Subject: Portable power station for vans, sites and campsites

Hello,

We hire out equipment to tradespeople and campers who work where there is no mains, and they are tired of generators. We want a portable power station: a rechargeable battery in a carrying case that supplies 230 V. Plan for 20,000 a year, as a mid-priced product.

It must hold at least 1,100 Wh and last 2,000 charges. It should give 1,600 W continuously at 35 °C, shared by three BS 1363 sockets. It must also charge two laptops at 90 W each by USB-C and four phones by USB-A, all together. A cool box on a car plug takes 8 A at 12 V, and two small devices with 5.5 x 2.1 mm barrel plugs take 2.5 A each. Keep the 12 V outlets covered when not in use. Users need to see the charge left, and want a work light.

It charges from the mains through an ordinary IEC C13 lead, from panels of up to 350 W and 40 V with XT60 plugs, or from a car while driving. Left plugged in, it should take over when the mains fails.

Our van lockers take 500 x 300 mm, 340 mm high. One person carries it with two hands, in gloves 110 mm across, so 22 kg is the limit. It gets snatched out of vans: allow three times its weight. Use is dry, IP20.

The maker moulds plastics and assembles electronics. Their moulds open in one straight line, without sliding cores, and final assembly is by hand.

Regards,
Hire fleet purchasing

The designer's answer:

**What the numbers ask for**

The battery sets most of this design, so I start there. 2,000 charges points to lithium iron phosphate. Nickel-based cells would be lighter, but they usually wear out sooner, and 22 kg leaves room for the heavier chemistry.

At 12.8 V, 1,600 W means 125 A before losses. Sixteen cells in series give 51.2 V and 31 A, so the same copper loses a sixteenth as much. Fully charged at 3.6 V a cell, the pack is at 57.6 V, still under 60 V. 1,100 Wh then needs 21.5 Ah, and a 24 Ah prismatic cell gives 16 x 3.2 x 24 = 1,229 Wh. Cylindrical 6 Ah cells would need 64 pieces and four times the terminals to weld. I rate the output at 1,800 W for margin.

For the lift, 3 x 22 x 9.81 = 647 N. I design for 750 N, or 375 N at each hand.

**Battery below, power above**

Sixteen cells of 21 x 100 x 140 mm stand in two rows of eight, a block about 204 x 186 mm. The power board is 220 x 275 mm. End to end, with a 46 mm hand pocket at each end, they would need 186 + 275 + 92 = 553 mm, and the locker gives 500. So the board goes above the battery, which also keeps 10.2 kg of cells low.

The cells stand at a 23.5 mm pitch with 2.5 mm adhesive foam between them. I place the rows so that their inner terminals are also 23.5 mm apart. One stamped aluminium busbar, 14 x 1.5 mm, then makes all 15 links, including the one across the rows. The links are laser welded. Moulded holders close over the cells from below and above, and the management board is screwed on top.

A deck of 1.2 mm galvanised steel lies over the battery. A plastic shelf would be lighter, but it could not carry the protective earth or put steel between the power board and the cells. The deck also holds the fans and ties the two end panels together.

**From 40 V to the mains**

A flat pack gives 16 x 2.5 = 40 V, and the mains crest is 325 V. A transformer of 4:34 turns gives 40 x 8.5 = 340 V, just enough. Switched bridges stand on each side of it, and a third forms the 50 Hz. They also run backwards to charge from the mains, which saves a separate charger. The transistors sit on four finned aluminium heat sinks, sawn from one extrusion.

A mains board on the rear panel is to hold the relays that pass the mains through, or cut it off when it fails. A small bought supply wakes the controller when the pack is flat.

**Hands and air through the same openings**

A folding handle on top would put the whole weight on one hand and add height. I make a pocket at each end instead, under an arched grip. The opening is 176 mm wide with 26 mm corners, which leaves 124 mm straight for the glove. The fingers hook up behind the lip.

The pocket floors are also the air grilles. Each has 79 slots less than 5 mm high, roughly 2,800 mm² in all. Two 80 mm fans on the deck draw air in at the front, over the transformer and along the heat sinks, and out at the rear. Baffles under the cover turn the air down into the fins, and a shroud on the rear panel stops it from running back round the fans.

If 12% of 1,600 W becomes heat, that is 192 W. At 40 m³/h the air warms by 192 / (1.2 x 1005 x 0.011), about 14 °C. The fans are rated at 64 m³/h each in free air, but the grilles will cut that well down.

**A case without sliding cores**

A deep tub would be stiff, but openings in its sides would need sliding cores. So the case is a base, a cover, two side walls and two end panels, each moulded in its own direction in flame-retardant PC-ABS, mostly 3 mm thick. The walls are tongued into the base and cover.

Those tongues cannot carry a lift. Four M5 bolts, 250 mm long, therefore run from the base up to brass inserts in the cover. Each takes 750 / 4 = 188 N, or 13 N/mm² on 14.2 mm² of thread. A bolt tightened on 240 mm of plastic would slacken as the plastic creeps, so each has a steel tube round it. The case is nipped by 0.5 mm, and then the tube takes the preload. A polycarbonate sleeve insulates the tube from the wiring. The grips push up on ribs in the cover, so their screws do not carry the main lift.

**Front and side**

Three bought 50 x 50 mm socket modules snap into a bezel at a 54.5 mm pitch. Above them come six USB sockets and the display, all on one board. The buttons are flush caps over 3 N switches.

The right wall has a light 306 mm long behind an opal diffuser, and a hinged flap over the car and barrel sockets. The flap's hook is moulded through its own finger notch, so it needs no slide.

At 20,000 a year, moulds and press tools pay for themselves. Window, foam and films are die cut. Cells, display, fans, sockets and screws are bought.

**Putting it together by hand**

The pack is built and welded first, then screwed into the base with the standby supply. The front, rear, right wall and cover are built on separate benches. Fans and end panels are screwed to the deck, and this chassis is lowered in as one. The panels find their place in the base before the deck's screws are tightened.

The power board follows, with the battery leads connected last. Then the sleeves and walls are stood in place, the cover goes on, and tubes and bolts enter from below. The feet go on last.

**Check against the brief**

- Size: met, 438 x 270 x 301 mm over everything that stands out, against 500 x 300 x 340.
- Mass: my budget is 19.2 kg against 22; met on paper, to be weighed.
- Snatched lift: not shown yet. The 13 N/mm² leaves out the bolts' preload, and the lift also pulls on the inserts in the cover's plastic. Both must be worked out, and grips, cover and base are still to be pull-tested at 375 N a hand.
- Glove: met, 124 mm straight against 110.
- Energy: met, 1,229 Wh against 1,100. The 2,000 charges are to be tested.
- 1,600 W at 35 °C: the circuit is sized for 1,800 W; cooling is to be tested. With the USB-C and 12 V outlets loaded too, 1,600 + 180 + 156 = 1,936 W before the phones, so the battery side must be worked out for that.
- USB: missed when hot. The two USB-C ports give 100 W each, but with every port loaded the front board loses an estimated 13 W. Above 80 °C they drop to 60 W. Before release, an aluminium heat spreader must carry the board's heat into the air that the fans draw in, so that both ports keep up 90 W at 35 °C with every port loaded. With the board at 80 °C and an assumed 20 W/m²K, it needs at least 13 / (20 x 45) = 0.0144 m² of surface in that air. Beside the battery leads, under the front grille, there is room for a plate of about 80 x 25 mm, which has only 0.004 m² on its two faces. So its fins, and a place for them where the air moves, still have to be worked out. The model does not have this heat spreader yet. The four USB-A ports for the phones are to be tested with it.
- 12 V outlets: sized for 15 A together, against 8 + 2 x 2.5 = 13 A; to be tested. The flap covers them.
- Solar and car: the input is designed for 13 to 45 V, 12 A and 400 W; to be tested. A car with its engine off falls below 13 V and will not charge it.
- Mains failure: the relays are still to be chosen and drawn on the mains board; the changeover is to be tested.
- IP20: met by the grilles, whose slots are under 5 mm high against a 12.5 mm probe, and by shuttered sockets.
- Charge display and work light: met, both are built in.
- Charging from a C13 lead: the inlet is a 10 A C14; to be tested.
- Straight-opening moulds: met, no moulded piece has a hole or hook that needs a sliding core.
- Price: not costed. Parts, tools and labour must be added up, and the buyer asked what mid-priced means.

Three more weak spots stay open. A plug-in adapter much wider than 54 mm blocks the next socket; if the buyer's users have such adapters, the pitch must grow. A hand in a pocket covers part of the grille, so the unit should not be carried at full load, and the heat sinks need a temperature sensor that cuts the output, which the model lacks. And about 100 screws is a lot of bench work, to be timed for the costing.

design.py (build123d, millimetres) builds the pieces and their assembly, and ends with product, the parts list, where each made piece names the folder of its shop programs. Its other words: bodies: what moves as one, the first standing still; joins: how the copies of a body hold; joints: a tree, each at 0 in the pose drawn; after: joints that move first; holds_by: the pair that keeps a setting, or hand, or load; stops: copies that meet at the end of a range; cables: drawn only; order: each copy with the way it comes from, and how far; show: about six seconds of the product at work; limbs: a latch, tab or flap that bends as part of its piece; yearly: how many are made in a year; spec: the ratings, loads, sizes and flows of such a product. Part 1 of 2:

FILE: design.py
"""Portable power station: 1800 W, 16 LiFePO4 cells in series, 51.2 V, 24 Ah."""
import math
from functools import cache

from build123d import *


# Case
HALF_W, TIP, ROUND = 134, 220, 40  # half width, half length, radius of the corners and lower edges
BOTTOM, LOW_SEAM, HIGH_SEAM = 5, 46, 249
FLAT_Y = TIP - ROUND
WALL, RIB, TONGUE, PLAY = 3, 1.4, 1.6, 0.2
FACE, KNEE, LEAN = 206, 237, 26  # the end faces lean out above the knee
PANEL_X, PANEL_LOW, PANEL_TOP, PANEL_R, ARCH_R = 124, 15, 263.5, 30, 36
PANEL_BACK, SKIRT, PANEL_LIP = 194.5, 2, 3
COVER_RINGS = [(131, 217.5, 283, 273.5, 43), (124, 209.5, 293, 288.5, 47), (113, 201, 303, 303, 52)]  # half width, half length, z amid the end and at its corner, radius
DECK_TOP, RIDGE, RAMP = 294, 301, (150, 198)
RIBS_Y, RIBS_X, FLOOR = (-140, -70, 0, 70, 140), (-92, -74, -24, 24, 74, 92), 16
PANEL_RIB, BAFFLE_Z = FACE - PANEL_BACK, 250  # depth of the end panels' ribs; lower edge of the cover's air baffles
TIES = [(x, y) for x in (-97, 97) for y in (-174, 174)]  # through-bolts, each tightened on a steel tube in an insulating sleeve
TIE_SEAT, TIE_BOSS, SLEEVE_D, SLEEVE_BORE, TUBE_D, TUBE_BORE = 32, 272, 10, 7.5, 7, 5.5
SLEEVE_L, TUBE_L = TIE_BOSS - TIE_SEAT - WALL, TIE_BOSS - TIE_SEAT - 0.5  # the case is nipped by 0.5 before the tube meets the insert's head and takes the preload
INSERT_HOLE, INSERT_L, INSERT_HEAD = 6.4, 10.6, (7.9, 1.1)  # headed heat-set insert M5
FOOT_D, FOOT_H = 30, 6
FEET = [(s * x, y) for x, y in ((56, -115), (72, 115)) for s in (-1, 1)]

# Hand pocket, grille and grip
POCKET_X, POCKET_TOP, POCKET_R, CEILING = 88, 254, 26, 278
SCOOP = [(207, 95.5, 193, 38), (203, 89.5, 199.5, 34), (190, 87, 208, 31), (175, 86, 219.5, 22), (165, 85, 231, 12), (160, 83.5, 245, 5)]  # |y|, half width, lowest z, corner
SLOT_H, SLOT_Z, SLOT_PITCH, SLOT_ROWS = 4.2, 208, 7.7, (4, 5, 6, 7, 7, 7, 7)  # columns of each row, from the middle out
SLOT_COLUMNS = [(0, 12.5), (15.3, 11), (30, 11), (44, 9.5), (56, 8), (67, 7), (77.5, 6.5)]  # x, length
GRIP_SEAM, GRIP_SEAM_ANGLE, GRIP_BACK = 231, 32, 195
GRIP_SCREWS, GRIP_RIBS = [(x, -183) for x in (-55, 0, 55)], (-80, -55, 0, 55, 80)

# Front: places are (x, z)
WINDOW_W, WINDOW_H, WINDOW_T, DISPLAY_Z = 127, 61, 1.5, 157
LCD_W, LCD_H, LCD_FEET = 116, 54, 4  # air between the display and the converters
KEY_D, KEY_X, KEY_TRAVEL, AC_KEY, AC_KEY_SIZE = 13, 89.5, 0.25, (-96.5, 64.5), (15.5, 7)
AC_DOT = 5  # from the middle of the AC button
KEY_FLANGE, KEY_PLAY = 1.2, 0.3  # the play behind the wall keeps the switch unpressed
KEY_BACK = -WALL - KEY_PLAY - KEY_FLANGE
FRONT_KEYS = [(-KEY_X, DISPLAY_Z), (KEY_X, DISPLAY_Z), AC_KEY]
USB_Z, USB_C_X, USB_A_X = 111, (-67, -42.5), (-16, 11.2, 38.4, 65.6)
USB_A, USB_C, USB_SHELL = (12.5, 5.12), (8.34, 2.56), 0.3  # USB type A and type C receptacle openings
SOCKET, SOCKET_BODY, SOCKET_Z, SOCKET_X = 50, 46, 64, (-54.5, 0, 54.5)
BEZEL_W, BEZEL_H = 170, 61
BEZEL_SCREWS, BEZEL_EAR, BEZEL_DEEP = [(x, z) for x in (-78, 78) for z in (-35, 35)], 2.5, 26
FRONT_RIBS = (SOCKET_Z - 35, SOCKET_Z + 35, 121)
PCB, BOARD_DEPTH = 1.6, 13.7  # the front and lamp boards lie this far behind the outer face
FRONT_SCREWS = [(-54.5, USB_Z), (-2.4, USB_Z), (52, USB_Z), (-98, 172), (98, 172), (-98, 78), (-98, 51)]
FRONT_BOARD = [(-104, 45), (-88, 45), (-88, 104), (104, 104), (104, 190), (-104, 190)]

# Rear inlets: (x, z) as seen from behind
INLET_AT, INLET_CUT, SOLAR_AT, SOLAR_CUT = (60, 150), (27.5, 32), (-60, 150), (19, 11.5)  # IEC 60320 C14 and XT60
SOLAR_SCREWS, REAR_RIBS, REAR_RIB = (-13.5, 13.5), (128, 172), 23
MAINS_BOARD, MAINS_DEPTH = (-86, 86, 42, 112), 11  # under the inlets, its parts facing in
MAINS_SCREWS = [(x, z) for x in (-81, 81) for z in (48, 106)] + [(-26, 106), (40, 106)]
SUPPLY_AT, SUPPLY_PITCH = (0, 150, FLOOR + 3), 89  # wakes the controller from the mains when the pack is flat
SUPPLY_SCREWS = [(s * SUPPLY_PITCH / 2, SUPPLY_AT[1]) for s in (-1, 1)]

# Right side: places are (y, z)
LAMP_AT, LAMP_L, LAMP_H, LAMP_KEY = (20, 212), 306, 16.5, (-152, 212)
LAMP_BOARD = (345, 36, 5)  # length, height, middle y
LAMP_SCREWS = [(-162, 225.5), (-55, 198.5), (60, 225.5), (170, 198.5)]
FLAP_AT, FLAP_W, FLAP_H, FLAP_R, NOTCH_H, NOTCH_W = (-148, 114), 46, 110, 4, 37, 4
PIVOT, PIVOT_D, FLAP_OPEN = FLAP_W / 2 - 8, 3.8, 105  # from the flap's middle
BAY_DEPTH, BAY_T, BAY_SCREWS = 13.5, 2.5, [(0, -62), (0, 62)]
LATCH_X, LATCH_Y, LATCH_T, LATCH_W, BARB = NOTCH_W - FLAP_W / 2, 13, 1.6, 6, 0.8
UNDERCUT_Y, UNDERCUT_L, UNDERCUT = -4, 24, 1.5  # for a fingernail, behind the notch's edge
CAR_AT, JACKS_AT = (-2, 29), [(-2, -18), (-2, -38)]

# Battery
CELL_W, CELL_T, CELL_H, CELL_PITCH, POST, POST_H = 100, 21, 140, 23.5, 12, 4
POST_X = (CELL_PITCH / 2, CELL_PITCH / 2 + 80)
CELL_X, CELL_Y = sum(POST_X) / 2, [(k - 3.5) * CELL_PITCH for k in range(8)]
CELLS = [(s * CELL_X, y) for s in (-1, 1) for y in CELL_Y]
SPACER_W, SPACER_H, SPACER_T = 94, 96, CELL_PITCH - CELL_T  # adhesive foam that bonds the cells of a row
SPACERS = [(s * CELL_X, y + CELL_PITCH / 2) for s in (-1, 1) for y in CELL_Y[:-1]]
HOLDER_T, HOLDER_H, SEAT_H, VENT_D = 2.5, 20, 2, 9
PAD_L, PAD_W, PAD_T, PAD_FITTED = 60, 18, 3, 2  # foam that holds each cell down on its seat; drawn free
CELL_Z = FLOOR + HOLDER_T + SEAT_H
PACK_TOP, BAR_Z, PACK_JOINT = CELL_Z + CELL_H + PAD_FITTED + HOLDER_T, CELL_Z + CELL_H + POST_H, 90
PILLARS = [(x, y) for x in (-55, 55) for y in (-102, 102)]
PACK_BOSSES, PACK_BOSS_D, PACK_BOSS_H = [(x, y) for x in RIBS_X if abs(x) > 70 for y in (-102, 102)], 9.5, 10  # on crossings of the base's ribs; they stand in the lower holder
BAR_W, BAR_T, END_BOLT_Y, CLINCH_HOLE = 14, 1.5, -104, 5.4  # for an M4 self-clinching nut
BMS_Z, BMS_W, BMS_Y = 172, 132, (-112, 66)
BMS_OUT, BUSH_D, BUSH_FLANGE = [(47, -50), (-21, -33)], 7, 2  # plus and minus
END_BOLTS = [(s * POST_X[0], END_BOLT_Y) for s in (-1, 1)]
ROW = [(POST_X[1 - k % 2], CELL_Y[k] + CELL_PITCH / 2, 90) for k in range(7)]
LINKS = [(-x, y, turn) for x, y, turn in ROW] + [(0, CELL_Y[-1], 0)] + ROW[::-1]  # from the pack's minus to its plus
BMS_SCREWS = [(x, y) for x in (-60, 60) for y in (-60, 58)]
COVER_W, COVER_L, COVER_HOLES = BAR_W + 2, 2 * CELL_Y[-1] + BAR_W, [(0, CELL_Y[0] + 4)] + [(0, y) for _, y, _ in ROW]  # film on each row of busbars, pierced for the sense wires

# Deck and power board
DECK_Z, DECK_T, DECK_X, DECK_FRONT, DECK_REAR = 188, 1.2, 114, -160, 149
DECK_POSTS, POST_WELL = [(x, y) for x in (-74, 74) for y in (-80, 80)], 14
TAB_Y, TAB_Z, TAB_W, ARM_X, FAN_WALL_W, FLANGE_H = 186, 205, 11, 88, 172, 9
DECK_FLAT = DECK_X - 2 * DECK_T
TAB_X = DECK_FLAT - TAB_W / 2
FAN, FAN_T, FAN_PITCH, FAN_BORE, FAN_HUB, FAN_X, FAN_Z = 80, 25, 71.5, 76.4, 35, (-42, 42), 234
FAN_SCREWS = [(x + s * FAN_PITCH / 2, FAN_Z + s * FAN_PITCH / 2) for x in FAN_X for s in (-1, 1)]
SHROUD_Y, SHROUD_Z, FAN_WALL_TOP = DECK_REAR + 2 * PLAY, DECK_Z + 4, CEILING - 2 * PLAY
EARTH_STUDS, GROMMETS, GROMMET_HOLE = [(-60, 132), (-78, 132)], [(-98, 134), (98, 134)], 16
LOOM_X, LOOM_Y, PACK_LEAD_X, CLIP_BORE = 102, (60, -30, -120), (61, 24), 9
CLIPS, CLIP_Z = [(s * LOOM_X, y) for s in (-1, 1) for y in LOOM_Y] + [(x, -135) for x in PACK_LEAD_X], DECK_Z - 6
DECK_HOLES = [(DECK_POSTS, 5.5), (EARTH_STUDS, 4), (GROMMETS, GROMMET_HOLE), (TIES, SLEEVE_D + 1)]  # the end panels place the deck in the base; its screws are tightened last
STANDOFF, FILM_T, DUCT_H = 10, 0.5, 60
POWER_Z, POWER_T, POWER_X, POWER_Y = DECK_Z + STANDOFF, 2, 110, (-155, 120)
POWER_TOP = POWER_Z + POWER_T
TRANSFORMER_AT, CLAMP_PITCH, CLAMP_T = (0, -119), 64, 1
CLAMP_SCREWS = [(TRANSFORMER_AT[0], TRANSFORMER_AT[1] + s * CLAMP_PITCH / 2) for s in (-1, 1)]  # through the transformer's feet and the board into the deck
POWER_SCREWS = [(x, y) for x in (-104, 104) for y in (-146, 0, 114)] + [(0, 84)]
STANDOFFS, EARTH_SCREW = POWER_SCREWS + CLAMP_SCREWS, POWER_SCREWS[2]
FET_X, FET_Y, FET_PITCH, FET_DRILL, FET_BACK, FET_HOLE_Z, SIL_T = 36, (-30, -10, 10, 30), 5.45, 1.9, 2.4, 19, 0.5
BRIDGES = [(FET_X, -52, 180), (FET_X, 32, 180), (-FET_X, -52, 0), (-FET_X, 32, 0)]  # battery, solar and 12.6 V, rectifier, inverter
SINK_L, SINK_W, SINK_H, SPINE, SINK_FOOT, FIN, FIN_PITCH = 80, 28, 48, 6, 5, 1.6, 6.2
SINK_SCREWS = [(-20, -35), (-20, 35)]
SINK_FACE = -FET_BACK - SIL_T
TERMINAL_H, TERMINAL_PITCH = 7, 4.44
AC_CHOKES, DC_CHOKES, CHOKE_D, CHOKE_T = [(-89, -22), (-89, 22)], [(87, 6), (87, 52)], 40, 20

# Where the wiring meets the boards (each plug's first or plus pin, in the board's own places)
POWER_PLUGS = {"plus": (89, -142), "minus": (45, -144), "front": (102, -120), "car": (93, -62), "barrels": (82, -62), "solar": (92, 112), "lamp": (76, 114),
               "left fan": (-8, 115), "right fan": (64, 114), "mains line": (2, 114), "front line": (30, 114), "pack line": (46, 114), "L": (-52, 114), "N": (-74.5, 114)}
MAINS_PLUGS = {"mains N": (-68, 104), "mains L": (-52, 104), "inverter N": (8, 104), "inverter L": (24, 104), "out N": (54, 104), "out L": (68, 104), "line": (48, 48), "standby": (72, 58)}
BMS_PLUGS = {"low taps": (-4, 59.2), "high taps": (21, 59.2), "thermistors": (-36, 59.2), "line": (59.2, 23)}
FRONT_PLUGS, LAMP_PLUG = {"pack": (-84, 182), "line": (76, 109)}, (-163, 201)

SMALL_PILOT, SMALL_CLEAR, PILOT, CLEAR = 2.3, 3.2, 3.3, 4.5  # for thread-forming screws 2.9 and 4.2
FRONT, SIDE = Plane.XZ.offset(FACE), Plane.YZ.offset(HALF_W)  # outer faces, their z pointing out
UP = (Align.CENTER, Align.CENTER, Align.MIN)
DOWN = (Align.CENTER, Align.CENTER, Align.MAX)


def tan(degrees):
    return math.tan(math.radians(degrees))


def block(x0, x1, y0, y1, z0, z1):
    return Solid.make_box(x1 - x0, y1 - y0, z1 - z0, Plane((x0, y0, z0)))


def cones(plane, points, d, length, draft=1.0, mode=Mode.ADD):
    """Bosses or wells of diameter d on the plane, which widen along its z."""
    with Locations(*[plane.location * Pos(p) for p in points]):
        Cone(d / 2, d / 2 + length * tan(draft), length, align=UP, mode=mode)


def bores(plane, points, d, depth):
    with Locations(*[plane.location * Pos(p) for p in points]):
        Cylinder(d / 2, depth, align=UP, mode=Mode.SUBTRACT)


def pilots(plane, points, d, depth):
    """Moulded holes for thread-forming screws."""
    cones(plane, points, d + 0.1, depth, -0.55, Mode.SUBTRACT)


def ribs(plane, points, size, height, mode=Mode.ADD):
    """Ribs with their tips on the plane, which thicken along its z."""
    grow = height * tan(0.6)
    long, wide = size[0] + 2 * grow, size[1] + 2 * grow
    with Locations(*[plane.location * Pos(*p, height / 2) * Rot(-90, 0, 0) for p in points]):
        Wedge(long, height, wide, grow, grow, long - grow, wide - grow, mode=mode)


def downward(z):
    """A level plane whose z points down, with x and y swapped."""
    return Plane((0, 0, z), (0, 1, 0), (0, 0, -1))


def swapped(points):
    return [p[::-1] for p in points]


def from_behind(points):
    return [(-x, y) for x, y in points]


@cache
def body(inset):
    """The case below the cover."""
    with BuildPart() as part:
        with Locations((0, 0, BOTTOM + inset)):
            Box(2 * (HALF_W - inset), 2 * (TIP - inset), RIDGE, align=UP)
        fillet(part.edges() - part.edges().group_by(Axis.Z)[-1], ROUND - inset)
    return part.part


@cache
def between_faces(inset):
    """What lies between the two end faces."""
    y, knee = FACE - inset, KNEE + inset * tan(LEAN / 2)
    with BuildPart() as part:
        with BuildSketch(Plane.YZ) as profile:
            Polygon((0, 0), (y, 0), (y, knee), (y + 80 * tan(LEAN), knee + 80), (0, knee + 80), align=None)
            fillet(profile.vertices().filter_by_position(Axis.Y, knee - 1, knee + 1), 20 + inset)
            mirror(about=Plane.YZ)
        extrude(amount=HALF_W + 60, both=True)
    return part.part


@cache
def panel_outline(inset, back=PANEL_BACK, draft=0.0):
    """The opening that the front panel and its grip fill."""
    with BuildPart() as part:
        with BuildSketch(Plane.XZ.offset(back)) as outline:
            with Locations((0, (PANEL_LOW + PANEL_TOP) / 2)):
                Rectangle(2 * (PANEL_X - inset), PANEL_TOP - PANEL_LOW - 2 * inset)
            fillet(outline.vertices().group_by(Axis.Y)[0], PANEL_R - inset)
            fillet(outline.vertices().group_by(Axis.Y)[-1], ARCH_R - inset)
        extrude(amount=90, taper=draft)
    return part.part


def both_ends(shape):
    return [shape, shape.rotate(Axis.Z, 180)]


@cache
def above_seam(lift, back=PANEL_BACK):
    """The grip's side of the slanted seams."""
    z, run = GRIP_SEAM + lift - (back - PANEL_BACK) * tan(3), 60
    with BuildPart() as part:
        with BuildSketch(Plane.XZ.offset(back)):
            Polygon((0, z), (POCKET_X, z), (POCKET_X + run, z + run * tan(GRIP_SEAM_ANGLE)), (POCKET_X + run, 340), (0, 340), align=None)
            mirror(about=Plane.YZ)
        extrude(amount=70, dir=(0, -1, -tan(3)))
    return part.part


def cover_ring(w, l, z_end, z_corner, r):
    """A closed line round the cover, arched over each end."""
    a, g = w - r, l - r
    z_side = z_corner - r * (z_end - z_corner) / (0.4 * a)
    corner = [(a, -l, z_corner), (w, -l, z_side), (w, -g, z_side)]
    half = [Edge.make_bezier(*[(f * a, -l, z_corner if abs(f) == 1 else z_end) for f in (-1, -0.6, 0, 0.6, 1)]),
            Edge.make_bezier(*corner, weights=[1, math.sqrt(0.5), 1]),
            Edge.make_line((w, -g, z_side), (w, g, z_side)),
            Edge.make_bezier(*[(x, -y, z) for x, y, z in corner[::-1]], weights=[1, math.sqrt(0.5), 1])]
    return Wire(half + [edge.rotate(Axis.Z, 180) for edge in half])


@cache
def cover_body(inset):
    """A band that leans in, a crease, and sloping ends that rise above the top."""
    rows = [(HALF_W, TIP, HIGH_SEAM, HIGH_SEAM, ROUND), *COVER_RINGS]
    rings = [cover_ring(w - k * inset, l - k * inset, z_end - drop * inset, z_corner - drop * inset, r - inset)
             for (w, l, z_end, z_corner, r), k, drop in zip(rows, (1, 1, 1.15, 1.35), (0, 0.3, 0.15, 0))]
    skin = Shell.make_loft(rings[:2], True).faces() + Shell.make_loft(rings[1:]).faces()
    with BuildPart() as part:
        add(Solid(Shell([*skin, Face(rings[0]), Face(rings[-1])])))
        with BuildSketch(Plane.YZ):
            with BuildLine():
                Bezier((RAMP[0], DECK_TOP - inset), (RAMP[0] + 20, DECK_TOP - inset), (RAMP[1] - 20, RIDGE - inset), (RAMP[1], RIDGE - inset))
                Polyline((RAMP[1], RIDGE - inset), (TIP, RIDGE - inset), (TIP, 320), (0, 320), (0, DECK_TOP - inset), (RAMP[0], DECK_TOP - inset))
            make_face()
            mirror(about=Plane.YZ)
        extrude(amount=HALF_W, both=True, mode=Mode.SUBTRACT)
    return part.part


@cache
def scoop(wall):
    """The hand pocket, grown by a wall."""
    with BuildPart() as part:
        for (y, half, z, r), back, down in zip(SCOOP, (0.7, 0.7, 0.6, 0.7, 0.85, 1), (0.7, 0.75, 0.8, 0.75, 0.55, 0.2)):
            with BuildSketch(Plane.XZ.offset(y - back * wall)):
                with Locations((0, z - down * wall)):
                    RectangleRounded(2 * (half + wall), 150, r + wall / 2, align=(Align.CENTER, Align.MIN))
        loft()
    return part.part


def over_pocket():
    """Above the pocket's walls, whose top falls toward the back."""
    return Pos(0, -PANEL_BACK, CEILING - PLAY) * Rot(-3, 0, 0) * block(-110, 110, -30, 60, 0, 150)


def make_base():
    with BuildPart() as frame:
        ribs(downward(LOW_SEAM + 4), [(y, 0) for y in RIBS_Y], (RIB, 2 * HALF_W), LOW_SEAM - BOTTOM + 4)
        with BuildSketch(Plane.XZ):  # their tips stand behind the walls
            behind = HALF_W - WALL - PLAY
            Polygon((0, FLOOR), (107, FLOOR), (124, LOW_SEAM + 4), (behind - 0.3, LOW_SEAM + 4), (behind, LOW_SEAM), (HALF_W, LOW_SEAM), (HALF_W, 60), (0, 60), align=None)
            mirror(about=Plane.YZ)
        extrude(amount=TIP, both=True, mode=Mode.SUBTRACT)
        sill = PANEL_BACK - 2 * PLAY - RIB / 2  # behind the panels' tongues
        ribs(downward(FLOOR), [(s * y, 0) for y in (sill, PACK_BOSSES[0][1]) for s in (-1, 1)], (RIB, 2 * HALF_W), FLOOR - BOTTOM)
        ribs(downward(FLOOR), [(0, x) for x in RIBS_X], (2 * sill, RIB), FLOOR - BOTTOM)
        cones(downward(FLOOR + PACK_BOSS_H), swapped(PACK_BOSSES), PACK_BOSS_D, FLOOR + PACK_BOSS_H - BOTTOM, 0.6)
        cones(downward(SUPPLY_AT[2]), swapped(SUPPLY_SCREWS), 7.5, SUPPLY_AT[2] - BOTTOM)
        cones(downward(TIE_SEAT + WALL), swapped(TIES), 16.5, TIE_SEAT)
        cones(downward(TIE_SEAT + WALL + 5), swapped(TIES), SLEEVE_D + 3.5, 5)
        cones(Plane.XY.offset(TIE_SEAT + WALL), TIES, SLEEVE_D + 0.4, 5, mode=Mode.SUBTRACT)
        add(body(WALL / 2), mode=Mode.INTERSECT)
    with BuildPart() as base:
        add(body(0))
        add(body(WALL), mode=Mode.SUBTRACT)
        split(bisect_by=Plane.XY.offset(LOW_SEAM), keep=Keep.BOTTOM)
        add(between_faces(0), mode=Mode.INTERSECT)
        add(both_ends(panel_outline(0)), mode=Mode.SUBTRACT)
        add(frame.part)
        cones(downward(TIE_SEAT), swapped(TIES), 11.5, TIE_SEAT, mode=Mode.SUBTRACT)
        bores(Plane.XY.offset(TIE_SEAT), TIES, TUBE_D + 0.3, WALL)
        pilots(downward(FLOOR + PACK_BOSS_H), swapped(PACK_BOSSES), PILOT + 0.1, FLOOR + PACK_BOSS_H - BOTTOM - WALL)
        pilots(downward(SUPPLY_AT[2]), swapped(SUPPLY_SCREWS), 2.8, 11)
        bores(Plane.XY, FEET, FOOT_D + 0.6, FOOT_H)
    return base.part

def make_cover():
    with BuildPart() as frame:
        ribs(Plane.XY.offset(HIGH_SEAM + 0.5), [(0, y) for y in RIBS_Y], (2 * HALF_W, RIB), RIDGE - HIGH_SEAM)
        with BuildSketch(Plane.XZ):
            Polygon((0, HIGH_SEAM), (124, HIGH_SEAM), (120, 268), (112, 276), (0, 276), align=None)
            with Locations((HALF_W - WALL - TONGUE - 2 * PLAY - 0.8, HIGH_SEAM + 4.5)):
                Rectangle(10, 10, align=(Align.MIN, Align.MAX))  # room for the wall's tongue
            mirror(about=Plane.YZ)
        extrude(amount=TIP, both=True, mode=Mode.SUBTRACT)
        ribs(Plane.XY.offset(BAFFLE_Z), [(0, y) for _, y, _ in BRIDGES[:2]], (2 * POWER_X - 2, RIB), RIDGE - BAFFLE_Z)  # they turn the air down through the heat sinks
        for at in TIES:  # fins that funnel the sleeve under its insert
            for way in (-1, 1):
                ribs(Plane((*at, TIE_BOSS - 6), (1, way, 0)), [(0, 0)], (18, RIB), RIDGE - TIE_BOSS + 6)
        cones(downward(TIE_BOSS), swapped(TIES), SLEEVE_D + 0.3, 6, 22, Mode.SUBTRACT)
        cones(Plane.XY.offset(TIE_BOSS), TIES, 12.5, RIDGE - TIE_BOSS, 0.6)
        pilots(Plane.XY.offset(TIE_BOSS), TIES, *INSERT_HEAD)
        pilots(Plane.XY.offset(TIE_BOSS), TIES, INSERT_HOLE, RIDGE - TIE_BOSS)
        grips = Plane.XY.offset(CEILING + WALL), GRIP_SCREWS + [(x, -y) for x, y in GRIP_SCREWS]
        cones(*grips, 8.5, RIDGE - CEILING)
        ribs(grips[0], [(x, s * 186) for x in GRIP_RIBS for s in (-1, 1)], (RIB, 70), RIDGE - CEILING)  # the grips lift on these
        pilots(*grips, PILOT, RIDGE - CEILING)
    with BuildPart() as room:
        add(cover_body(WALL))
        add(frame.part, mode=Mode.SUBTRACT)
    with BuildPart() as cover:
        add(cover_body(0))
        fillet([e for e in cover.edges() if e.bounding_box().min.Z > DECK_TOP - 0.5 and abs(e.center().X) + abs(e.center().Y) > RAMP[1] + 1 or abs(e.center().Z - DECK_TOP) < 0.1 and abs(e.center().X) > 1], 3)
        add(room.part, mode=Mode.SUBTRACT)
        add(between_faces(0), mode=Mode.INTERSECT)
        add(both_ends(panel_outline(0)), mode=Mode.SUBTRACT)
    return cover.part


@cache
def make_left_wall():
    """Plain, and drawn on the right"""
    inner = HALF_W - WALL
    with BuildPart() as wall:
        add(body(0))
        add(body(WALL), mode=Mode.SUBTRACT)
        with BuildSketch(Plane.XY.offset(LOW_SEAM)):  # ribs behind the panels' tongues
            rib = PANEL_BACK - 2 * PLAY
            Polygon((122, rib), (122, rib - 2), (130, rib - 2.15), (130, rib + 0.15), align=None)
            mirror(about=Plane.XZ)
        extrude(amount=GRIP_SEAM - LOW_SEAM)
        add(block(100, HALF_W + 1, -TIP, TIP, LOW_SEAM, HIGH_SEAM), mode=Mode.INTERSECT)
        add(between_faces(0), mode=Mode.INTERSECT)
        add(both_ends(panel_outline(0)), mode=Mode.SUBTRACT)
        back = inner - PLAY - TONGUE
        with BuildSketch(Plane.XZ):  # tongues inside the base and the cover
            Polygon((inner, LOW_SEAM), (inner, LOW_SEAM + 4), (back, LOW_SEAM + 2), (back, LOW_SEAM - 4.5), (inner - 0.5, LOW_SEAM - 4.5), (inner - PLAY, LOW_SEAM), align=None)
            Polygon((inner, HIGH_SEAM - 4), (inner, HIGH_SEAM), (inner - PLAY, HIGH_SEAM), (inner - 1.1, HIGH_SEAM + 4), (back - 0.8, HIGH_SEAM + 4), (back - 0.1, HIGH_SEAM - 2), align=None)
        extrude(amount=FLAT_Y - 4, both=True)
        add([block(back - 1, inner, y - RIB, y + RIB, 0, LOW_SEAM + 5) + block(inner, HALF_W, y - RIB, y + RIB, 0, LOW_SEAM) for y in RIBS_Y], mode=Mode.SUBTRACT)  # for the base's ribs
        ribs(Plane.YZ.offset(DECK_X + 0.5), [(0, DECK_Z + 3.5)], (276, RIB), inner - DECK_X)  # a knock pushes it against the deck
    return wall.part


def pivot_seats(plane):
    """Half of each of the flap's two bearings."""
    with Locations(plane.location * Pos(PIVOT, 0, -WALL) * Rot(90, 0, 0)):
        Cylinder(PIVOT_D / 2 + 0.15, FLAP_H + 8, mode=Mode.SUBTRACT)


def make_right_wall():
    flap = SIDE.shift_origin(SIDE.from_local_coords(FLAP_AT))
    with BuildPart() as wall:
        add(make_left_wall())
        for plane, points, depth in ((SIDE, LAMP_SCREWS, BOARD_DEPTH), (flap, BAY_SCREWS, BAY_DEPTH)):
            cones(plane.offset(-depth), points, 6, depth - 2)
            pilots(plane.offset(-depth), points, SMALL_PILOT, depth - 2.5)
        with BuildSketch(SIDE):
            with Locations(LAMP_AT):
                SlotOverall(LAMP_L + 1.2, LAMP_H + 2 * PLAY)  # room for the scatter of both parts' shrinkage
            with Locations(LAMP_KEY):
                Circle(KEY_D / 2 + PLAY)
            with Locations(FLAP_AT):
                RectangleRounded(FLAP_W, FLAP_H, FLAP_R)
        extrude(amount=-WALL, mode=Mode.SUBTRACT)
        pivot_seats(flap)
    return wall.part


def panel_body(wall):
    """An end panel's face, skirt and tongue, solid."""
    with BuildPart() as part:
        add(body(WALL + PLAY + wall))
        add(block(-PANEL_X - PANEL_LIP, PANEL_X + PANEL_LIP, WALL - FACE + wall, -PANEL_BACK, PANEL_LOW - PANEL_LIP, 224 - wall), mode=Mode.INTERSECT)
        add(panel_outline(PLAY / 2 + wall, PANEL_BACK, 0.7))
        add(between_faces(wall * WALL / SKIRT), mode=Mode.INTERSECT)
    return part.part


@cache
def end_panel():
    """What the front and rear panels share."""
    with BuildPart() as pocket:
        add(scoop(WALL))
        add(between_faces(WALL / 2), mode=Mode.INTERSECT)
    with BuildPart() as slots:
        with BuildSketch(Plane.XZ.offset(SCOOP[-1][0] - 2 * WALL)):
            for row, count in enumerate(SLOT_ROWS):
                for x, long in SLOT_COLUMNS[:count]:
                    with Locations(*{(s * x, SLOT_Z + row * SLOT_PITCH) for s in (-1, 1)}):
                        SlotOverall(long + 0.4, SLOT_H + 0.4)
        extrude(amount=45, taper=0.6)
    with BuildPart() as panel:
        add(panel_body(0))
        add(panel_body(SKIRT), mode=Mode.SUBTRACT)
        add(pocket.part)
        add([scoop(0), above_seam(0), over_pocket()], mode=Mode.SUBTRACT)
        add(slots.part, mode=Mode.SUBTRACT)
        tabs = FRONT.offset(TAB_Y - FACE), [(-TAB_X, TAB_Z), (TAB_X, TAB_Z)]
        cones(*tabs, 8.5, FACE - TAB_Y - 2, 0.6)
        pilots(*tabs, PILOT, FACE - TAB_Y - 3)
    return panel.part


def cross_ribs(heights, deep):
    """They stiffen an end panel against the push and pull of plugs"""
    with BuildPart() as room:
        with BuildSketch():
            Polygon((0, -PANEL_BACK - 1), (116, -PANEL_BACK - 1), (100, -TIES[-1][1]), (0, -TIES[-1][1]), align=None)
            mirror(about=Plane.YZ)
        extrude(amount=KNEE)
        add(panel_body(SKIRT / 2))
    with BuildPart() as part:
        ribs(FRONT.offset(-deep), [(0, z) for z in heights], (2 * HALF_W, RIB), deep - WALL / 2)
        add(room.part, mode=Mode.INTERSECT)
    return part.part


def make_front_panel():
    with BuildPart() as panel:
        add([end_panel(), cross_ribs(FRONT_RIBS, PANEL_RIB)])
        for points, depth in ((FRONT_SCREWS, BOARD_DEPTH), ([(x, SOCKET_Z + z) for x, z in BEZEL_SCREWS], PANEL_RIB)):
            cones(FRONT.offset(-depth), points, 6, depth - 2)
            pilots(FRONT.offset(-depth), points, SMALL_PILOT, depth - 2.2)
        with BuildSketch(FRONT):
            with Locations((0, DISPLAY_Z)):
                RectangleRounded(WINDOW_W + 0.4, WINDOW_H + 0.4, 5.2)
        extrude(amount=-WINDOW_T, mode=Mode.SUBTRACT)
        with BuildSketch(FRONT):
            with Locations((0, DISPLAY_Z)):
                RectangleRounded(LCD_W - 3, LCD_H - 3, 1)
            with Locations((0, SOCKET_Z)):
                RectangleRounded(BEZEL_W + 0.4, BEZEL_H + 0.4, 1.2)
            with Locations(*FRONT_KEYS[:2]):
                Circle(KEY_D / 2 + PLAY)
            with Locations(AC_KEY):
                SlotOverall(*[size + 2 * PLAY for size in AC_KEY_SIZE])
            with Locations(*[(x, USB_Z) for x in USB_A_X]):
                RectangleRounded(USB_A[0] + 1.4, USB_A[1] + 1.4, 0.7)
            with Locations(*[(x, USB_Z) for x in USB_C_X]):
                SlotOverall(USB_C[0] + 1.4, USB_C[1] + 1.4)
        extrude(amount=-WALL, mode=Mode.SUBTRACT)
    return panel.part


def make_rear_panel():
    """Drawn at the front"""
    screws = [(SOLAR_AT[0] + x, SOLAR_AT[1]) for x in SOLAR_SCREWS]
    with BuildPart() as shroud:  # keeps the fans from blowing back into the case
        mouth, deep = Plane.XZ.offset(SHROUD_Y), FACE - SHROUD_Y - WALL / 2
        ribs(mouth, [(0, SHROUD_Z)], (FAN_WALL_W + RIB, RIB), deep)
        ribs(mouth, [(s * FAN_WALL_W / 2, (SHROUD_Z + CEILING) / 2) for s in (-1, 1)], (RIB, CEILING - SHROUD_Z), deep)
        add([scoop(WALL / 2), over_pocket()], mode=Mode.SUBTRACT)
    with BuildPart() as panel:
        add([end_panel(), shroud.part, cross_ribs(REAR_RIBS, REAR_RIB)])
        cones(FRONT.offset(-MAINS_DEPTH), from_behind(MAINS_SCREWS), 6, MAINS_DEPTH - 2)
        pilots(FRONT.offset(-MAINS_DEPTH), from_behind(MAINS_SCREWS), SMALL_PILOT, MAINS_DEPTH - 2.2)
        cones(FRONT.offset(-9), screws, 6, 7)
        bores(FRONT.offset(-9), screws, SMALL_PILOT, 9)
        with BuildSketch(FRONT):
            for at, size in ((INLET_AT, INLET_CUT), (SOLAR_AT, SOLAR_CUT)):
                with Locations(at):
                    RectangleRounded(*size, 1.5)
        extrude(amount=-WALL, mode=Mode.SUBTRACT)
    return panel.part


@cache
def grip_body(wall):
    """The arch over the pocket with well rounded edges for the fingers, solid."""
    back = Plane((0, -GRIP_BACK - wall, CEILING), (1, 0, 0), (0, -1, tan(0.7)))
    with BuildPart() as part:
        add(between_faces(wall))
        split(bisect_by=back)
        with BuildSketch(Plane.XZ):
            with Locations((0, POCKET_TOP + wall)):
                RectangleRounded(2 * (POCKET_X + wall), 100, POCKET_R + wall, align=(Align.CENTER, Align.MAX))
        extrude(amount=TIP + 20, mode=Mode.SUBTRACT)
        split(bisect_by=Plane.XY.offset(GRIP_SEAM - 2))
        rim = [e for e in part.edges() if abs(e.center().X) < POCKET_X + 4 and GRIP_SEAM - 1 < e.center().Z < POCKET_TOP + 4 and e.bounding_box().size.Y < 0.9 * e.length]
        fillet(rim, 4.5 - wall)
        add(above_seam(PLAY + wall * 1.15, GRIP_BACK - 1), mode=Mode.INTERSECT)
    return part.part


def make_grip():
    with BuildPart() as envelope:
        add(panel_outline(PLAY, GRIP_BACK - 2))
        add(block(-POCKET_X - 1, POCKET_X + 1, -GRIP_BACK - 4, 2 - GRIP_BACK, GRIP_SEAM, CEILING + WALL))
    with BuildPart() as grip:
        add(grip_body(0))
        add(grip_body(WALL), mode=Mode.SUBTRACT)
        add(envelope.part, mode=Mode.INTERSECT)
        add(block(-POCKET_X - 1, POCKET_X + 1, -GRIP_BACK - 1, -DECK_REAR, CEILING, CEILING + WALL))  # ceiling of the pocket and the fans' shroud
        bores(Plane.XY.offset(CEILING), GRIP_SCREWS, CLEAR, WALL)
    return grip.part


def make_foot():
    with BuildPart() as foot:
        Cylinder(FOOT_D / 2, FOOT_H, align=UP)
    return foot.part


def make_window():
    with BuildPart() as window:
        with BuildSketch():
            RectangleRounded(WINDOW_W, WINDOW_H, 5)
        extrude(amount=-WINDOW_T)
    return window.part


def key_cap(long, high):
    """Flush with the wall. Its flange stays behind the wall, and its stem stands on the switch."""
    with BuildPart() as cap:
        for grow, z, height in ((3, KEY_BACK, KEY_FLANGE), (0, -WALL - KEY_PLAY, WALL + KEY_PLAY), (-2.4, KEY_BACK, -1.4 - KEY_BACK)):
            with BuildSketch(Plane.XY.offset(z)):
                SlotOverall(long + grow, high + grow) if long > high else Circle((high + grow) / 2)
            extrude(amount=height, taper=1, mode=Mode.ADD if grow >= 0 else Mode.SUBTRACT)
        fillet(cap.edges().group_by(Axis.Z)[-1], 0.5)
        cones(Plane.XY.offset(5 - BOARD_DEPTH), [(0, 0)], 2, BOARD_DEPTH - 6, 0.6)
    return cap.part


def make_round_key():
    return key_cap(KEY_D, KEY_D)


def make_ac_key():
    with BuildPart() as cap:
        add(key_cap(*AC_KEY_SIZE))
        cones(Plane.XY.offset(-0.3), [(AC_DOT, 0)], 1.4, 0.3, 20, Mode.SUBTRACT)
    return cap.part


def make_bezel():
    """Its deep skirt carries the plugs' push out to the ears."""
    back = Plane.XY.offset(-PANEL_RIB - BEZEL_EAR)
    with BuildPart() as bezel:
        with BuildSketch(back) as outline:
            RectangleRounded(BEZEL_W + 0.2, BEZEL_H + 0.2, 1.1)
        extrude(amount=PANEL_RIB + BEZEL_EAR, taper=0.6)
        extrude(outline.sketch, amount=PANEL_RIB + BEZEL_EAR - BEZEL_DEEP, taper=0.6)
        with BuildSketch(back):
            with Locations(*BEZEL_SCREWS):
                RectangleRounded(10, 9, 2)
                Circle(SMALL_CLEAR / 2 + 0.2, mode=Mode.SUBTRACT)
            with Locations(*[(x, math.copysign(BEZEL_H / 2, z)) for x, z in BEZEL_SCREWS]):
                Rectangle(10, 4)
        extrude(amount=BEZEL_EAR)
        with BuildSketch(Plane.XY.offset(-BEZEL_DEEP)):
            RectangleRounded(BEZEL_W - 3.6, BEZEL_H - 3.6, 1)
        extrude(amount=BEZEL_DEEP - 3.5, taper=0.6, mode=Mode.SUBTRACT)
        with Locations(*[(x, 0) for x in SOCKET_X]):  # seats for 50 x 50 snap-in modules
            Box(SOCKET + 0.5, SOCKET + 0.5, 2, align=DOWN, mode=Mode.SUBTRACT)
            Box(SOCKET_BODY + 0.4, SOCKET_BODY + 0.4, 4, align=DOWN, mode=Mode.SUBTRACT)
    return bezel.part


def make_diffuser():
    with BuildPart() as diffuser:
        for grow, z, height in ((0, -WALL, WALL), (3, -WALL, -1.5), (0.6, -WALL, WALL - BOARD_DEPTH + PLAY), (-3, -BOARD_DEPTH, BOARD_DEPTH - 2)):
            with BuildSketch(Plane.XY.offset(z)):
                SlotOverall(LAMP_L + grow, LAMP_H + grow)
            extrude(amount=abs(height), dir=(0, 0, height), taper=0.6, mode=Mode.ADD if grow >= 0 else Mode.SUBTRACT)
    return diffuser.part


def latch_arm(*profile):
    """A profile across the latch's width, which narrows toward its tip."""
    with BuildPart() as arm:
        with BuildSketch(Plane.XZ):
            Polygon(*profile, align=None)
        extrude(amount=LATCH_W / 2, both=True)
        with BuildSketch(Plane.YZ):
            Trapezoid(LATCH_W, 2 * BAY_DEPTH, 86.5, rotation=180, align=(Align.CENTER, Align.MIN))
        extrude(amount=FLAP_W, both=True, mode=Mode.INTERSECT)
    return Pos(0, LATCH_Y) * arm.part


def make_flap():
    catch = -BAY_DEPTH - BAY_T
    with BuildPart() as flap:
        with BuildSketch():
            RectangleRounded(FLAP_W - 0.6, FLAP_H - 0.6, FLAP_R - 0.3)
        extrude(amount=-WALL)
        fillet(flap.edges().group_by(Axis.Z)[-1], 1.5)
        with BuildSketch():
            with Locations((LATCH_X, 0)):
                RectangleRounded(2 * NOTCH_W, NOTCH_H, 2, align=(Align.MAX, Align.CENTER))
        extrude(amount=-WALL, mode=Mode.SUBTRACT)
        with BuildSketch():  # lip for the fingernail
            with Locations((LATCH_X + 1.5, 0)):
                SlotOverall(NOTCH_H - 1, 2.6, rotation=90)
        extrude(amount=1.5, taper=3)
        ribs(downward(-UNDERCUT), [(UNDERCUT_Y, LATCH_X)], (UNDERCUT_L, 2 * UNDERCUT), WALL - UNDERCUT, Mode.SUBTRACT)
        with Locations(*[Pos(PIVOT, s * (FLAP_H / 2 - 1.2), -WALL) * Rot(90, 0, 0) for s in (-1, 1)]):
            Cylinder(PIVOT_D / 2, 8)
        add(latch_arm((LATCH_X, -WALL), (LATCH_X - PLAY, catch), (LATCH_X - BARB, catch - 0.6), (LATCH_X + 0.1, catch - 2.4),  # the barb ramps both ways
                      (LATCH_X + LATCH_T / 2, catch - 2.4), (LATCH_X + LATCH_T + 0.1, -WALL)))
    return flap.part


def make_outlet_bay():
    """The recess behind the flap"""
    floor, high = Plane.XY.offset(-BAY_DEPTH), BAY_DEPTH - WALL
    with BuildPart() as bay:
        with BuildSketch(floor):
            RectangleRounded(FLAP_W + 6, FLAP_H + 5.6, FLAP_R + 2.5)
        extrude(amount=high, taper=1)
        with BuildSketch(floor):
            RectangleRounded(FLAP_W + 1, FLAP_H + 0.4, FLAP_R)
        extrude(amount=high, taper=-1, mode=Mode.SUBTRACT)
        with BuildSketch(floor):
            RectangleRounded(FLAP_W + 6, FLAP_H + 5.6, FLAP_R + 2.5)
            with Locations(*BAY_SCREWS):
                RectangleRounded(14, 10, 2)
                Circle(SMALL_CLEAR / 2, mode=Mode.SUBTRACT)
            with Locations(CAR_AT):
                Circle(13.2, mode=Mode.SUBTRACT)
            with Locations(*JACKS_AT):
                Circle(4.1, mode=Mode.SUBTRACT)
        extrude(amount=-BAY_T)
        ribs(downward(-WALL), [(y, -FLAP_W / 2) for y in (-45, 45)], (2, 4), high)  # the shut flap lies on these
        ribs(downward(-WALL - 5), [(y, PIVOT + (FLAP_W / 2 - 0.3 - PIVOT) * math.cos(math.radians(FLAP_OPEN)) - 4) for y in (-49, 49)], (2, 8), high - 5)  # the open flap's heel meets these
        with BuildSketch(Plane.XZ.offset(-LATCH_Y)):  # the latch's slot
            Polygon((LATCH_X - PLAY, -BAY_DEPTH - BAY_T), (LATCH_X + 3.5, -BAY_DEPTH - BAY_T), (LATCH_X + 3.5, -BAY_DEPTH), (LATCH_X - 3, -BAY_DEPTH), align=None)
        extrude(amount=LATCH_W / 2 + 1, both=True, mode=Mode.SUBTRACT)
        pivot_seats(Plane.XY)
    return bay.part


@cache
def cell_tray():
    """Sixteen pockets on a floor."""
    with BuildPart() as tray:
        with BuildSketch():
            RectangleRounded(2 * CELL_X + CELL_W + 5.4, 2 * CELL_Y[-1] + CELL_T + 5.4, 3)
        extrude(amount=HOLDER_T + HOLDER_H, taper=0.6)
        ribs(Plane.XY.offset(HOLDER_T), CELLS, (CELL_W + 0.8, CELL_T + 0.5), HOLDER_H, Mode.SUBTRACT)
        with BuildSketch(Plane.XY.offset(HOLDER_T + HOLDER_H)):  # lead-in
            with Locations(*CELLS):
                Rectangle(CELL_W + 2, CELL_PITCH - 1)
        extrude(amount=-3, taper=10, mode=Mode.SUBTRACT)
    return tray.part


def make_lower_holder():
    high = PACK_JOINT - FLOOR
    with BuildPart() as holder:
        add(cell_tray())
        ribs(downward(HOLDER_T + SEAT_H), [(0, s * CELL_X + x) for s in (-1, 1) for x in (-35, 35)], (2 * CELL_Y[-1] + CELL_T + 2, 2), SEAT_H)  # the cells' seats
        with BuildSketch():
            with Locations(*[(0, s * 102.5) for s in (-1, 1)]):
                RectangleRounded(204, 19, 1)
        extrude(amount=WALL)
        cones(downward(PACK_BOSS_H + WALL), swapped(PACK_BOSSES), PACK_BOSS_D + 5, PACK_BOSS_H + 1)
        cones(downward(PACK_BOSS_H), swapped(PACK_BOSSES), PACK_BOSS_D + 0.6, PACK_BOSS_H, 0.6, Mode.SUBTRACT)
        bores(Plane.XY.offset(PACK_BOSS_H), PACK_BOSSES, CLEAR + 0.5, WALL)
        cones(downward(high - 11), swapped(PILLARS), 14, high - 12)
        cones(downward(high), swapped(PILLARS), 8.5, 11)
        cones(downward(high - 13.5), swapped(PILLARS), 9.5, high - 13.5, mode=Mode.SUBTRACT)
        pilots(downward(high), swapped(PILLARS), PILOT, 14)
    return holder.part

def make_upper_holder():
    deep = PACK_TOP - PACK_JOINT
    with BuildPart() as holder:
        add(cell_tray().mirror(Plane.XY))
        with BuildSketch():
            with Locations(*[(0, s * 102.5) for s in (-1, 1)]):
                RectangleRounded(130, 17, 1)
        extrude(amount=-HOLDER_T)
        with BuildSketch():  # windows over the terminals and the safety vents
            with Locations(*[(s * x, 0) for x in POST_X for s in (-1, 1)]):
                RectangleRounded(BAR_W + 2, 2 * CELL_Y[-1] + BAR_W + 5, 2)
            with Locations((0, CELL_Y[-1])):
                Rectangle(CELL_PITCH, BAR_W + 5)
            with Locations(*CELLS):
                Circle(VENT_D / 2)
        extrude(amount=-HOLDER_T, mode=Mode.SUBTRACT)
        ribs(downward(BMS_Z - PACK_TOP - 0.5), [(-20, 0)], (180, 2), BMS_Z - PACK_TOP)  # a wall between the two rows' inner busbars, and between the end bolts
        cones(Plane.XY.offset(-deep - WALL), PILLARS, 14, deep + WALL - 1)
        cones(downward(-deep), swapped(PILLARS), 9, WALL, 3, Mode.SUBTRACT)  # sockets for the lower holder's pillars
        cones(Plane.XY.offset(WALL - deep), PILLARS, 10, deep - WALL, mode=Mode.SUBTRACT)
        bores(Plane.XY.offset(-deep), PILLARS, CLEAR + 0.5, WALL)
        for points, top, d, bore in ((DECK_POSTS, DECK_Z, 8.5, PILOT), (BMS_SCREWS, BMS_Z, 6, SMALL_PILOT), (END_BOLTS, BMS_Z - BAR_T, 12, 8.4)):
            cones(downward(top - PACK_TOP), swapped(points), d, top - PACK_TOP, 0.6)
            pilots(downward(top - PACK_TOP), swapped(points), bore, top - PACK_TOP + 1.5)
        cones(Plane.XY.offset(-HOLDER_T), DECK_POSTS, 5.5, POST_WELL, -1, Mode.SUBTRACT)
    return holder.part


def make_cell_pad():
    with BuildPart() as pad:
        with BuildSketch():
            RectangleRounded(PAD_L, PAD_W, 2)
            Circle(VENT_D / 2, mode=Mode.SUBTRACT)
        extrude(amount=PAD_T)
    return pad.part


def make_cell_spacer():
    with BuildPart() as spacer:
        with BuildSketch():
            RectangleRounded(SPACER_W, SPACER_H, 2)
        extrude(amount=SPACER_T)
    return spacer.part


def make_bar_cover():
    with BuildPart() as cover:
        with BuildSketch():
            RectangleRounded(COVER_W, COVER_L, 2)
        extrude(amount=FILM_T)
        bores(Plane.XY, COVER_HOLES, 4, FILM_T)
    return cover.part


def make_link():
    with BuildPart() as link:
        with BuildSketch():
            RectangleRounded(CELL_PITCH + BAR_W, BAR_W, 2)
            with GridLocations(CELL_PITCH, 1, 2, 1):  # the welder sights the terminals through these
                Circle(1.5, mode=Mode.SUBTRACT)
        extrude(amount=BAR_T)
    return link.part


def make_end_bar():
    rise, bolt = BMS_Z - BAR_T - BAR_Z, CELL_Y[0] - END_BOLT_Y
    with BuildPart() as bar:
        with BuildSketch(Plane.XZ):
            with BuildLine():
                FilletPolyline((-BAR_W / 2, BAR_T / 2), (8, BAR_T / 2), (8 + rise, rise + BAR_T / 2), (bolt + BAR_W / 2, rise + BAR_T / 2), radius=1.5 * BAR_T)
            trace(line_width=BAR_T)
        extrude(amount=BAR_W / 2, both=True)
        fillet([e for e in bar.edges().filter_by(Axis.Z)], 2)
        bores(Plane.XY, [(0, 0)], 3, BAR_T)
        bores(Plane.XY.offset(rise), [(bolt, 0)], CLINCH_HOLE, BAR_T)
    return bar.part


def flange(wide, high, t, r):
    """A leg bent up from a sheet's edge at x = 0."""
    with BuildPart() as part:
        with BuildSketch(Plane.XZ):
            with BuildLine():
                JernArc((0, t / 2), (1, 0), r + t / 2, 90)
                Line((r + t / 2, r + t), (r + t / 2, high))
            trace(line_width=t)
        extrude(amount=wide / 2, both=True)
    return part.part


def deck_outline():
    reach = TAB_Y - 2 * DECK_T
    half = [(ARM_X, DECK_FRONT), (ARM_X, -reach), (DECK_FLAT, -reach), (DECK_FLAT, reach), (ARM_X, reach), (ARM_X, DECK_REAR - 2 * DECK_T)]
    return half + [(-x, y) for x, y in half[::-1]]


def make_deck():
    with BuildPart() as deck:
        with BuildSketch():
            Polygon(*deck_outline(), align=None)
        extrude(amount=DECK_T)
        legs = [(s * DECK_FLAT, 0, 90 - 90 * s, 280, FLANGE_H) for s in (-1, 1)] + [(0, DECK_REAR - 2 * DECK_T, 90, FAN_WALL_W, FAN_WALL_TOP - DECK_Z)]
        legs += [(s * TAB_X, e * (TAB_Y - 2 * DECK_T), 90 * e, TAB_W, TAB_Z - DECK_Z + 6) for s in (-1, 1) for e in (-1, 1)]
        add([Pos(x, y) * Rot(0, 0, turn) * flange(wide, high, DECK_T, DECK_T) for x, y, turn, wide, high in legs])
        for points, d in (*DECK_HOLES, (STANDOFFS, 4.2)):
            bores(Plane.XY, points, d, DECK_T)
        bores(Plane.XZ.offset(-DECK_REAR), [(x, FAN_Z - DECK_Z) for x in FAN_X], FAN_BORE, DECK_T)
        bores(Plane.XZ.offset(-DECK_REAR), [(x, z - DECK_Z) for x, z in FAN_SCREWS], 5.3, DECK_T)
        bores(Plane.XZ.offset(-TAB_Y), [(s * TAB_X, TAB_Z - DECK_Z) for s in (-1, 1)], CLEAR + 0.5, 2 * TAB_Y)
    return deck.part


def make_duct():
    """Insulating film under and beside the power board."""
    half, long = DECK_FLAT - 1, POWER_Y[1] - POWER_Y[0] + 2
    with BuildPart() as duct:
        with Locations((0, sum(POWER_Y) / 2)):
            Box(2 * half, long, FILM_T, align=UP)
            add(both_ends(Pos(half, 0) * flange(long, DUCT_H, FILM_T, 1.2)))
        bores(Plane.XY, STANDOFFS, 5.5, FILM_T)
        bores(Plane.XY, DECK_POSTS, 10, FILM_T)
    return duct.part


def sink_section():
    """Across the heat sink: a spine, with a foot and fins on the side away from the transistors."""
    root, tip = SINK_FACE - SPINE, SINK_FACE - SINK_W
    fins = [FET_HOLE_Z + (k - 1.5) * FIN_PITCH for k in range(6, -1, -1)]
    return [(SINK_FACE, 0), (SINK_FACE, SINK_H), (root, SINK_H)] + [
        p for z in fins for p in ((root, z + FIN / 2 + 0.2), (tip, z + FIN / 2 - 0.2), (tip, z - FIN / 2 + 0.2), (root, z - FIN / 2 - 0.2))] + [(root, SINK_FOOT), (tip, SINK_FOOT), (tip, 0)]


def make_heat_sink():
    with BuildPart() as sink:
        with BuildSketch(Plane.XZ):
            Polygon(*sink_section(), align=None)
        extrude(amount=SINK_L / 2, both=True)
        bores(Plane.YZ.offset(SINK_FACE - SPINE), [(y, FET_HOLE_Z) for y in FET_Y], 3, SPINE)  # M3
        bores(Plane.XY, SINK_SCREWS, 3, SINK_FOOT)
    return sink.part


def make_thermal_pad():
    with BuildPart() as pad:
        with BuildSketch():
            with Locations((0, -3)):
                RectangleRounded(SINK_L, 28, 1)
            with Locations(*[(y, 0) for y in FET_Y]):
                Circle(SMALL_CLEAR / 2, mode=Mode.SUBTRACT)
        extrude(amount=SIL_T)
    return pad.part


def rectangle(x0, x1, y0, y1):
    return [(x0, y0), (x1, y0), (x1, y1), (x0, y1)]


def on_bridges(points):
    return [tuple((Pos(x, y) * Rot(0, 0, turn) * Pos(at)).position)[:2] for x, y, turn in BRIDGES for at in points]


BOARDS = {  # outline, thickness, holes
    "front": (from_behind(FRONT_BOARD)[::-1], PCB, [(p, SMALL_CLEAR) for p in from_behind(FRONT_SCREWS)]),
    "lamp": (rectangle(*[LAMP_BOARD[2] + s * LAMP_BOARD[0] / 2 for s in (-1, 1)], *[LAMP_AT[1] + s * LAMP_BOARD[1] / 2 for s in (-1, 1)]), PCB, [(p, SMALL_CLEAR) for p in LAMP_SCREWS]),
    "battery": (rectangle(-BMS_W / 2, BMS_W / 2, *BMS_Y), PCB, [(p, SMALL_CLEAR) for p in BMS_SCREWS] + [(p, 4.8) for p in END_BOLTS] + [(p, BUSH_D + 0.2) for p in BMS_OUT]),
    "mains": (rectangle(*MAINS_BOARD), PCB, [(p, SMALL_CLEAR) for p in MAINS_SCREWS]),
    "power": (rectangle(-POWER_X, POWER_X, *POWER_Y), POWER_T, [(p, 3.4) for p in STANDOFFS + on_bridges(SINK_SCREWS)]
              + [(p, FET_DRILL) for p in on_bridges([(0, y + k * FET_PITCH) for y in FET_Y for k in (-1, 0, 1)])]
              + [(tuple(Vector(POWER_PLUGS[name]) + pin.position)[:2], 1.85) for name in ("plus", "minus") for pin in GridLocations(TERMINAL_PITCH, TERMINAL_PITCH, 3, 3).locations]),
}


def make_board(name):
    outline, thickness, holes = BOARDS[name]
    with BuildPart() as board:
        with BuildSketch():
            Polygon(*outline, align=None)
        extrude(amount=thickness)
        for size in {d for _, d in holes}:
            bores(Plane.XY, [at for at, d in holes if d == size], size, thickness)
    return board.part


# Bought parts, by their outsides; pins that lie in the boards are left out


def make_screw(d, length, head_d, head_h, pointed=False):
    tip = (0.1 * d, 0.8 * d) if pointed else (0.39 * d, 0.12 * d)
    with BuildPart() as screw:
        with BuildSketch(Plane.XZ):
            Polygon((0, -length), (tip[0], -length), (d / 2, tip[1] - length), (d / 2, 0), (head_d / 2, 0), (head_d / 2, head_h / 2), (0.31 * head_d, head_h), (0, head_h), align=None)
        revolve(axis=Axis.Z)
        with Locations(*[Pos(0, 0, head_h) * Rot(0, 0, turn) for turn in (0, 90)]):
            Box(0.9 * d, 0.2 * d, head_h / 2, align=DOWN, mode=Mode.SUBTRACT)
    return screw.part


SEMS = {3: (0.5, 5.6, 2.4, 1.2), 4: (0.7, 8, 3.1, 1.8), 5: (0.8, 9.5, 3.7, 2.3)}  # pitch, head's diameter and height, height of the washers


def make_sems(d, length):
    """A pan head screw with captive spring and plain washers, its origin under them."""
    _, head_d, head_h, washers = SEMS[d]
    with BuildPart() as screw:
        add(Pos(0, 0, washers) * make_screw(d, length, head_d, head_h))
        Cylinder(d, washers, align=UP)
    return screw.part


def make_sleeve(outer, inner, length, align=UP):
    with BuildPart() as sleeve:
        Cylinder(outer / 2, length, align=align)
        if inner:
            Cylinder(inner / 2, length, align=align, mode=Mode.SUBTRACT)
    return sleeve.part


def make_nut(d, flats, height):
    with BuildPart() as nut:
        with BuildSketch():
            RegularPolygon(flats / 2, 6, major_radius=False)
            Circle(d / 2, mode=Mode.SUBTRACT)
        extrude(amount=height)
    return nut.part


def make_clinch_nut():
    with BuildPart() as nut:
        add([make_sleeve(7.9, 4, 2), make_sleeve(CLINCH_HOLE, 4, 0.9, DOWN)])
    return nut.part


def make_insert():
    """As it lies in its hole; the knurls that melt into the boss are left out"""
    with BuildPart() as insert:
        cones(Plane.XY, [(0, 0)], INSERT_HOLE + 0.1, INSERT_L, -0.55)
        Cylinder(INSERT_HEAD[0] / 2, INSERT_HEAD[1], align=UP)
        bores(Plane.XY, [(0, 0)], 5, INSERT_L)
    return insert.part


def make_bush():
    with BuildPart() as bush:
        add([make_sleeve(11, 5, BUSH_FLANGE), make_sleeve(BUSH_D, 5, 4, DOWN)])
    return bush.part


EARTH_LUG, PACK_LUG = (4.3, 8, 1.6, 14, 4.2, 7), (5.3, 11, 2, 20.5, 6.8, 9)


def make_ring_terminal(hole, palm, thick, reach, tube, barrel):
    with BuildPart() as lug:
        Cylinder(palm / 2, thick, align=UP)
        add(block(0, reach - barrel + 1, 0.1 - tube / 2, tube / 2 - 0.1, 0, thick))
        with Locations(Pos(reach, 0, tube / 2) * Rot(0, 90, 0)):
            Cylinder(tube / 2, barrel, align=DOWN)
        bores(Plane.XY, [(0, 0)], hole, thick)
    return lug.part


def make_boot():
    """A soft hood over a lug and its screw; its lips snap round the lug's barrel."""
    _, palm, _, reach, tube, barrel = PACK_LUG
    with BuildPart() as boot:
        Cylinder(palm / 2 + 1.2, 9.5, align=UP)
        add(block(0, reach + 2, -tube / 2 - 1.2, tube / 2 + 1.2, 0, tube + 1.2))
        bores(Plane.XY, [(0, 0)], palm, 8.3)
        bores(Plane.YZ, [(0, tube / 2)], tube, reach + 2)
        add([block(0, reach - barrel + 1, -tube / 2, tube / 2, 0, tube), block(0, reach + 2, -2.9, 2.9, 0, tube / 2)], mode=Mode.SUBTRACT)
    return boot.part


def make_terminal():
    with BuildPart() as terminal:
        Box(10, 10, TERMINAL_H, align=UP)
        bores(Plane.XY, [(0, 0)], 5, TERMINAL_H)
    return terminal.part
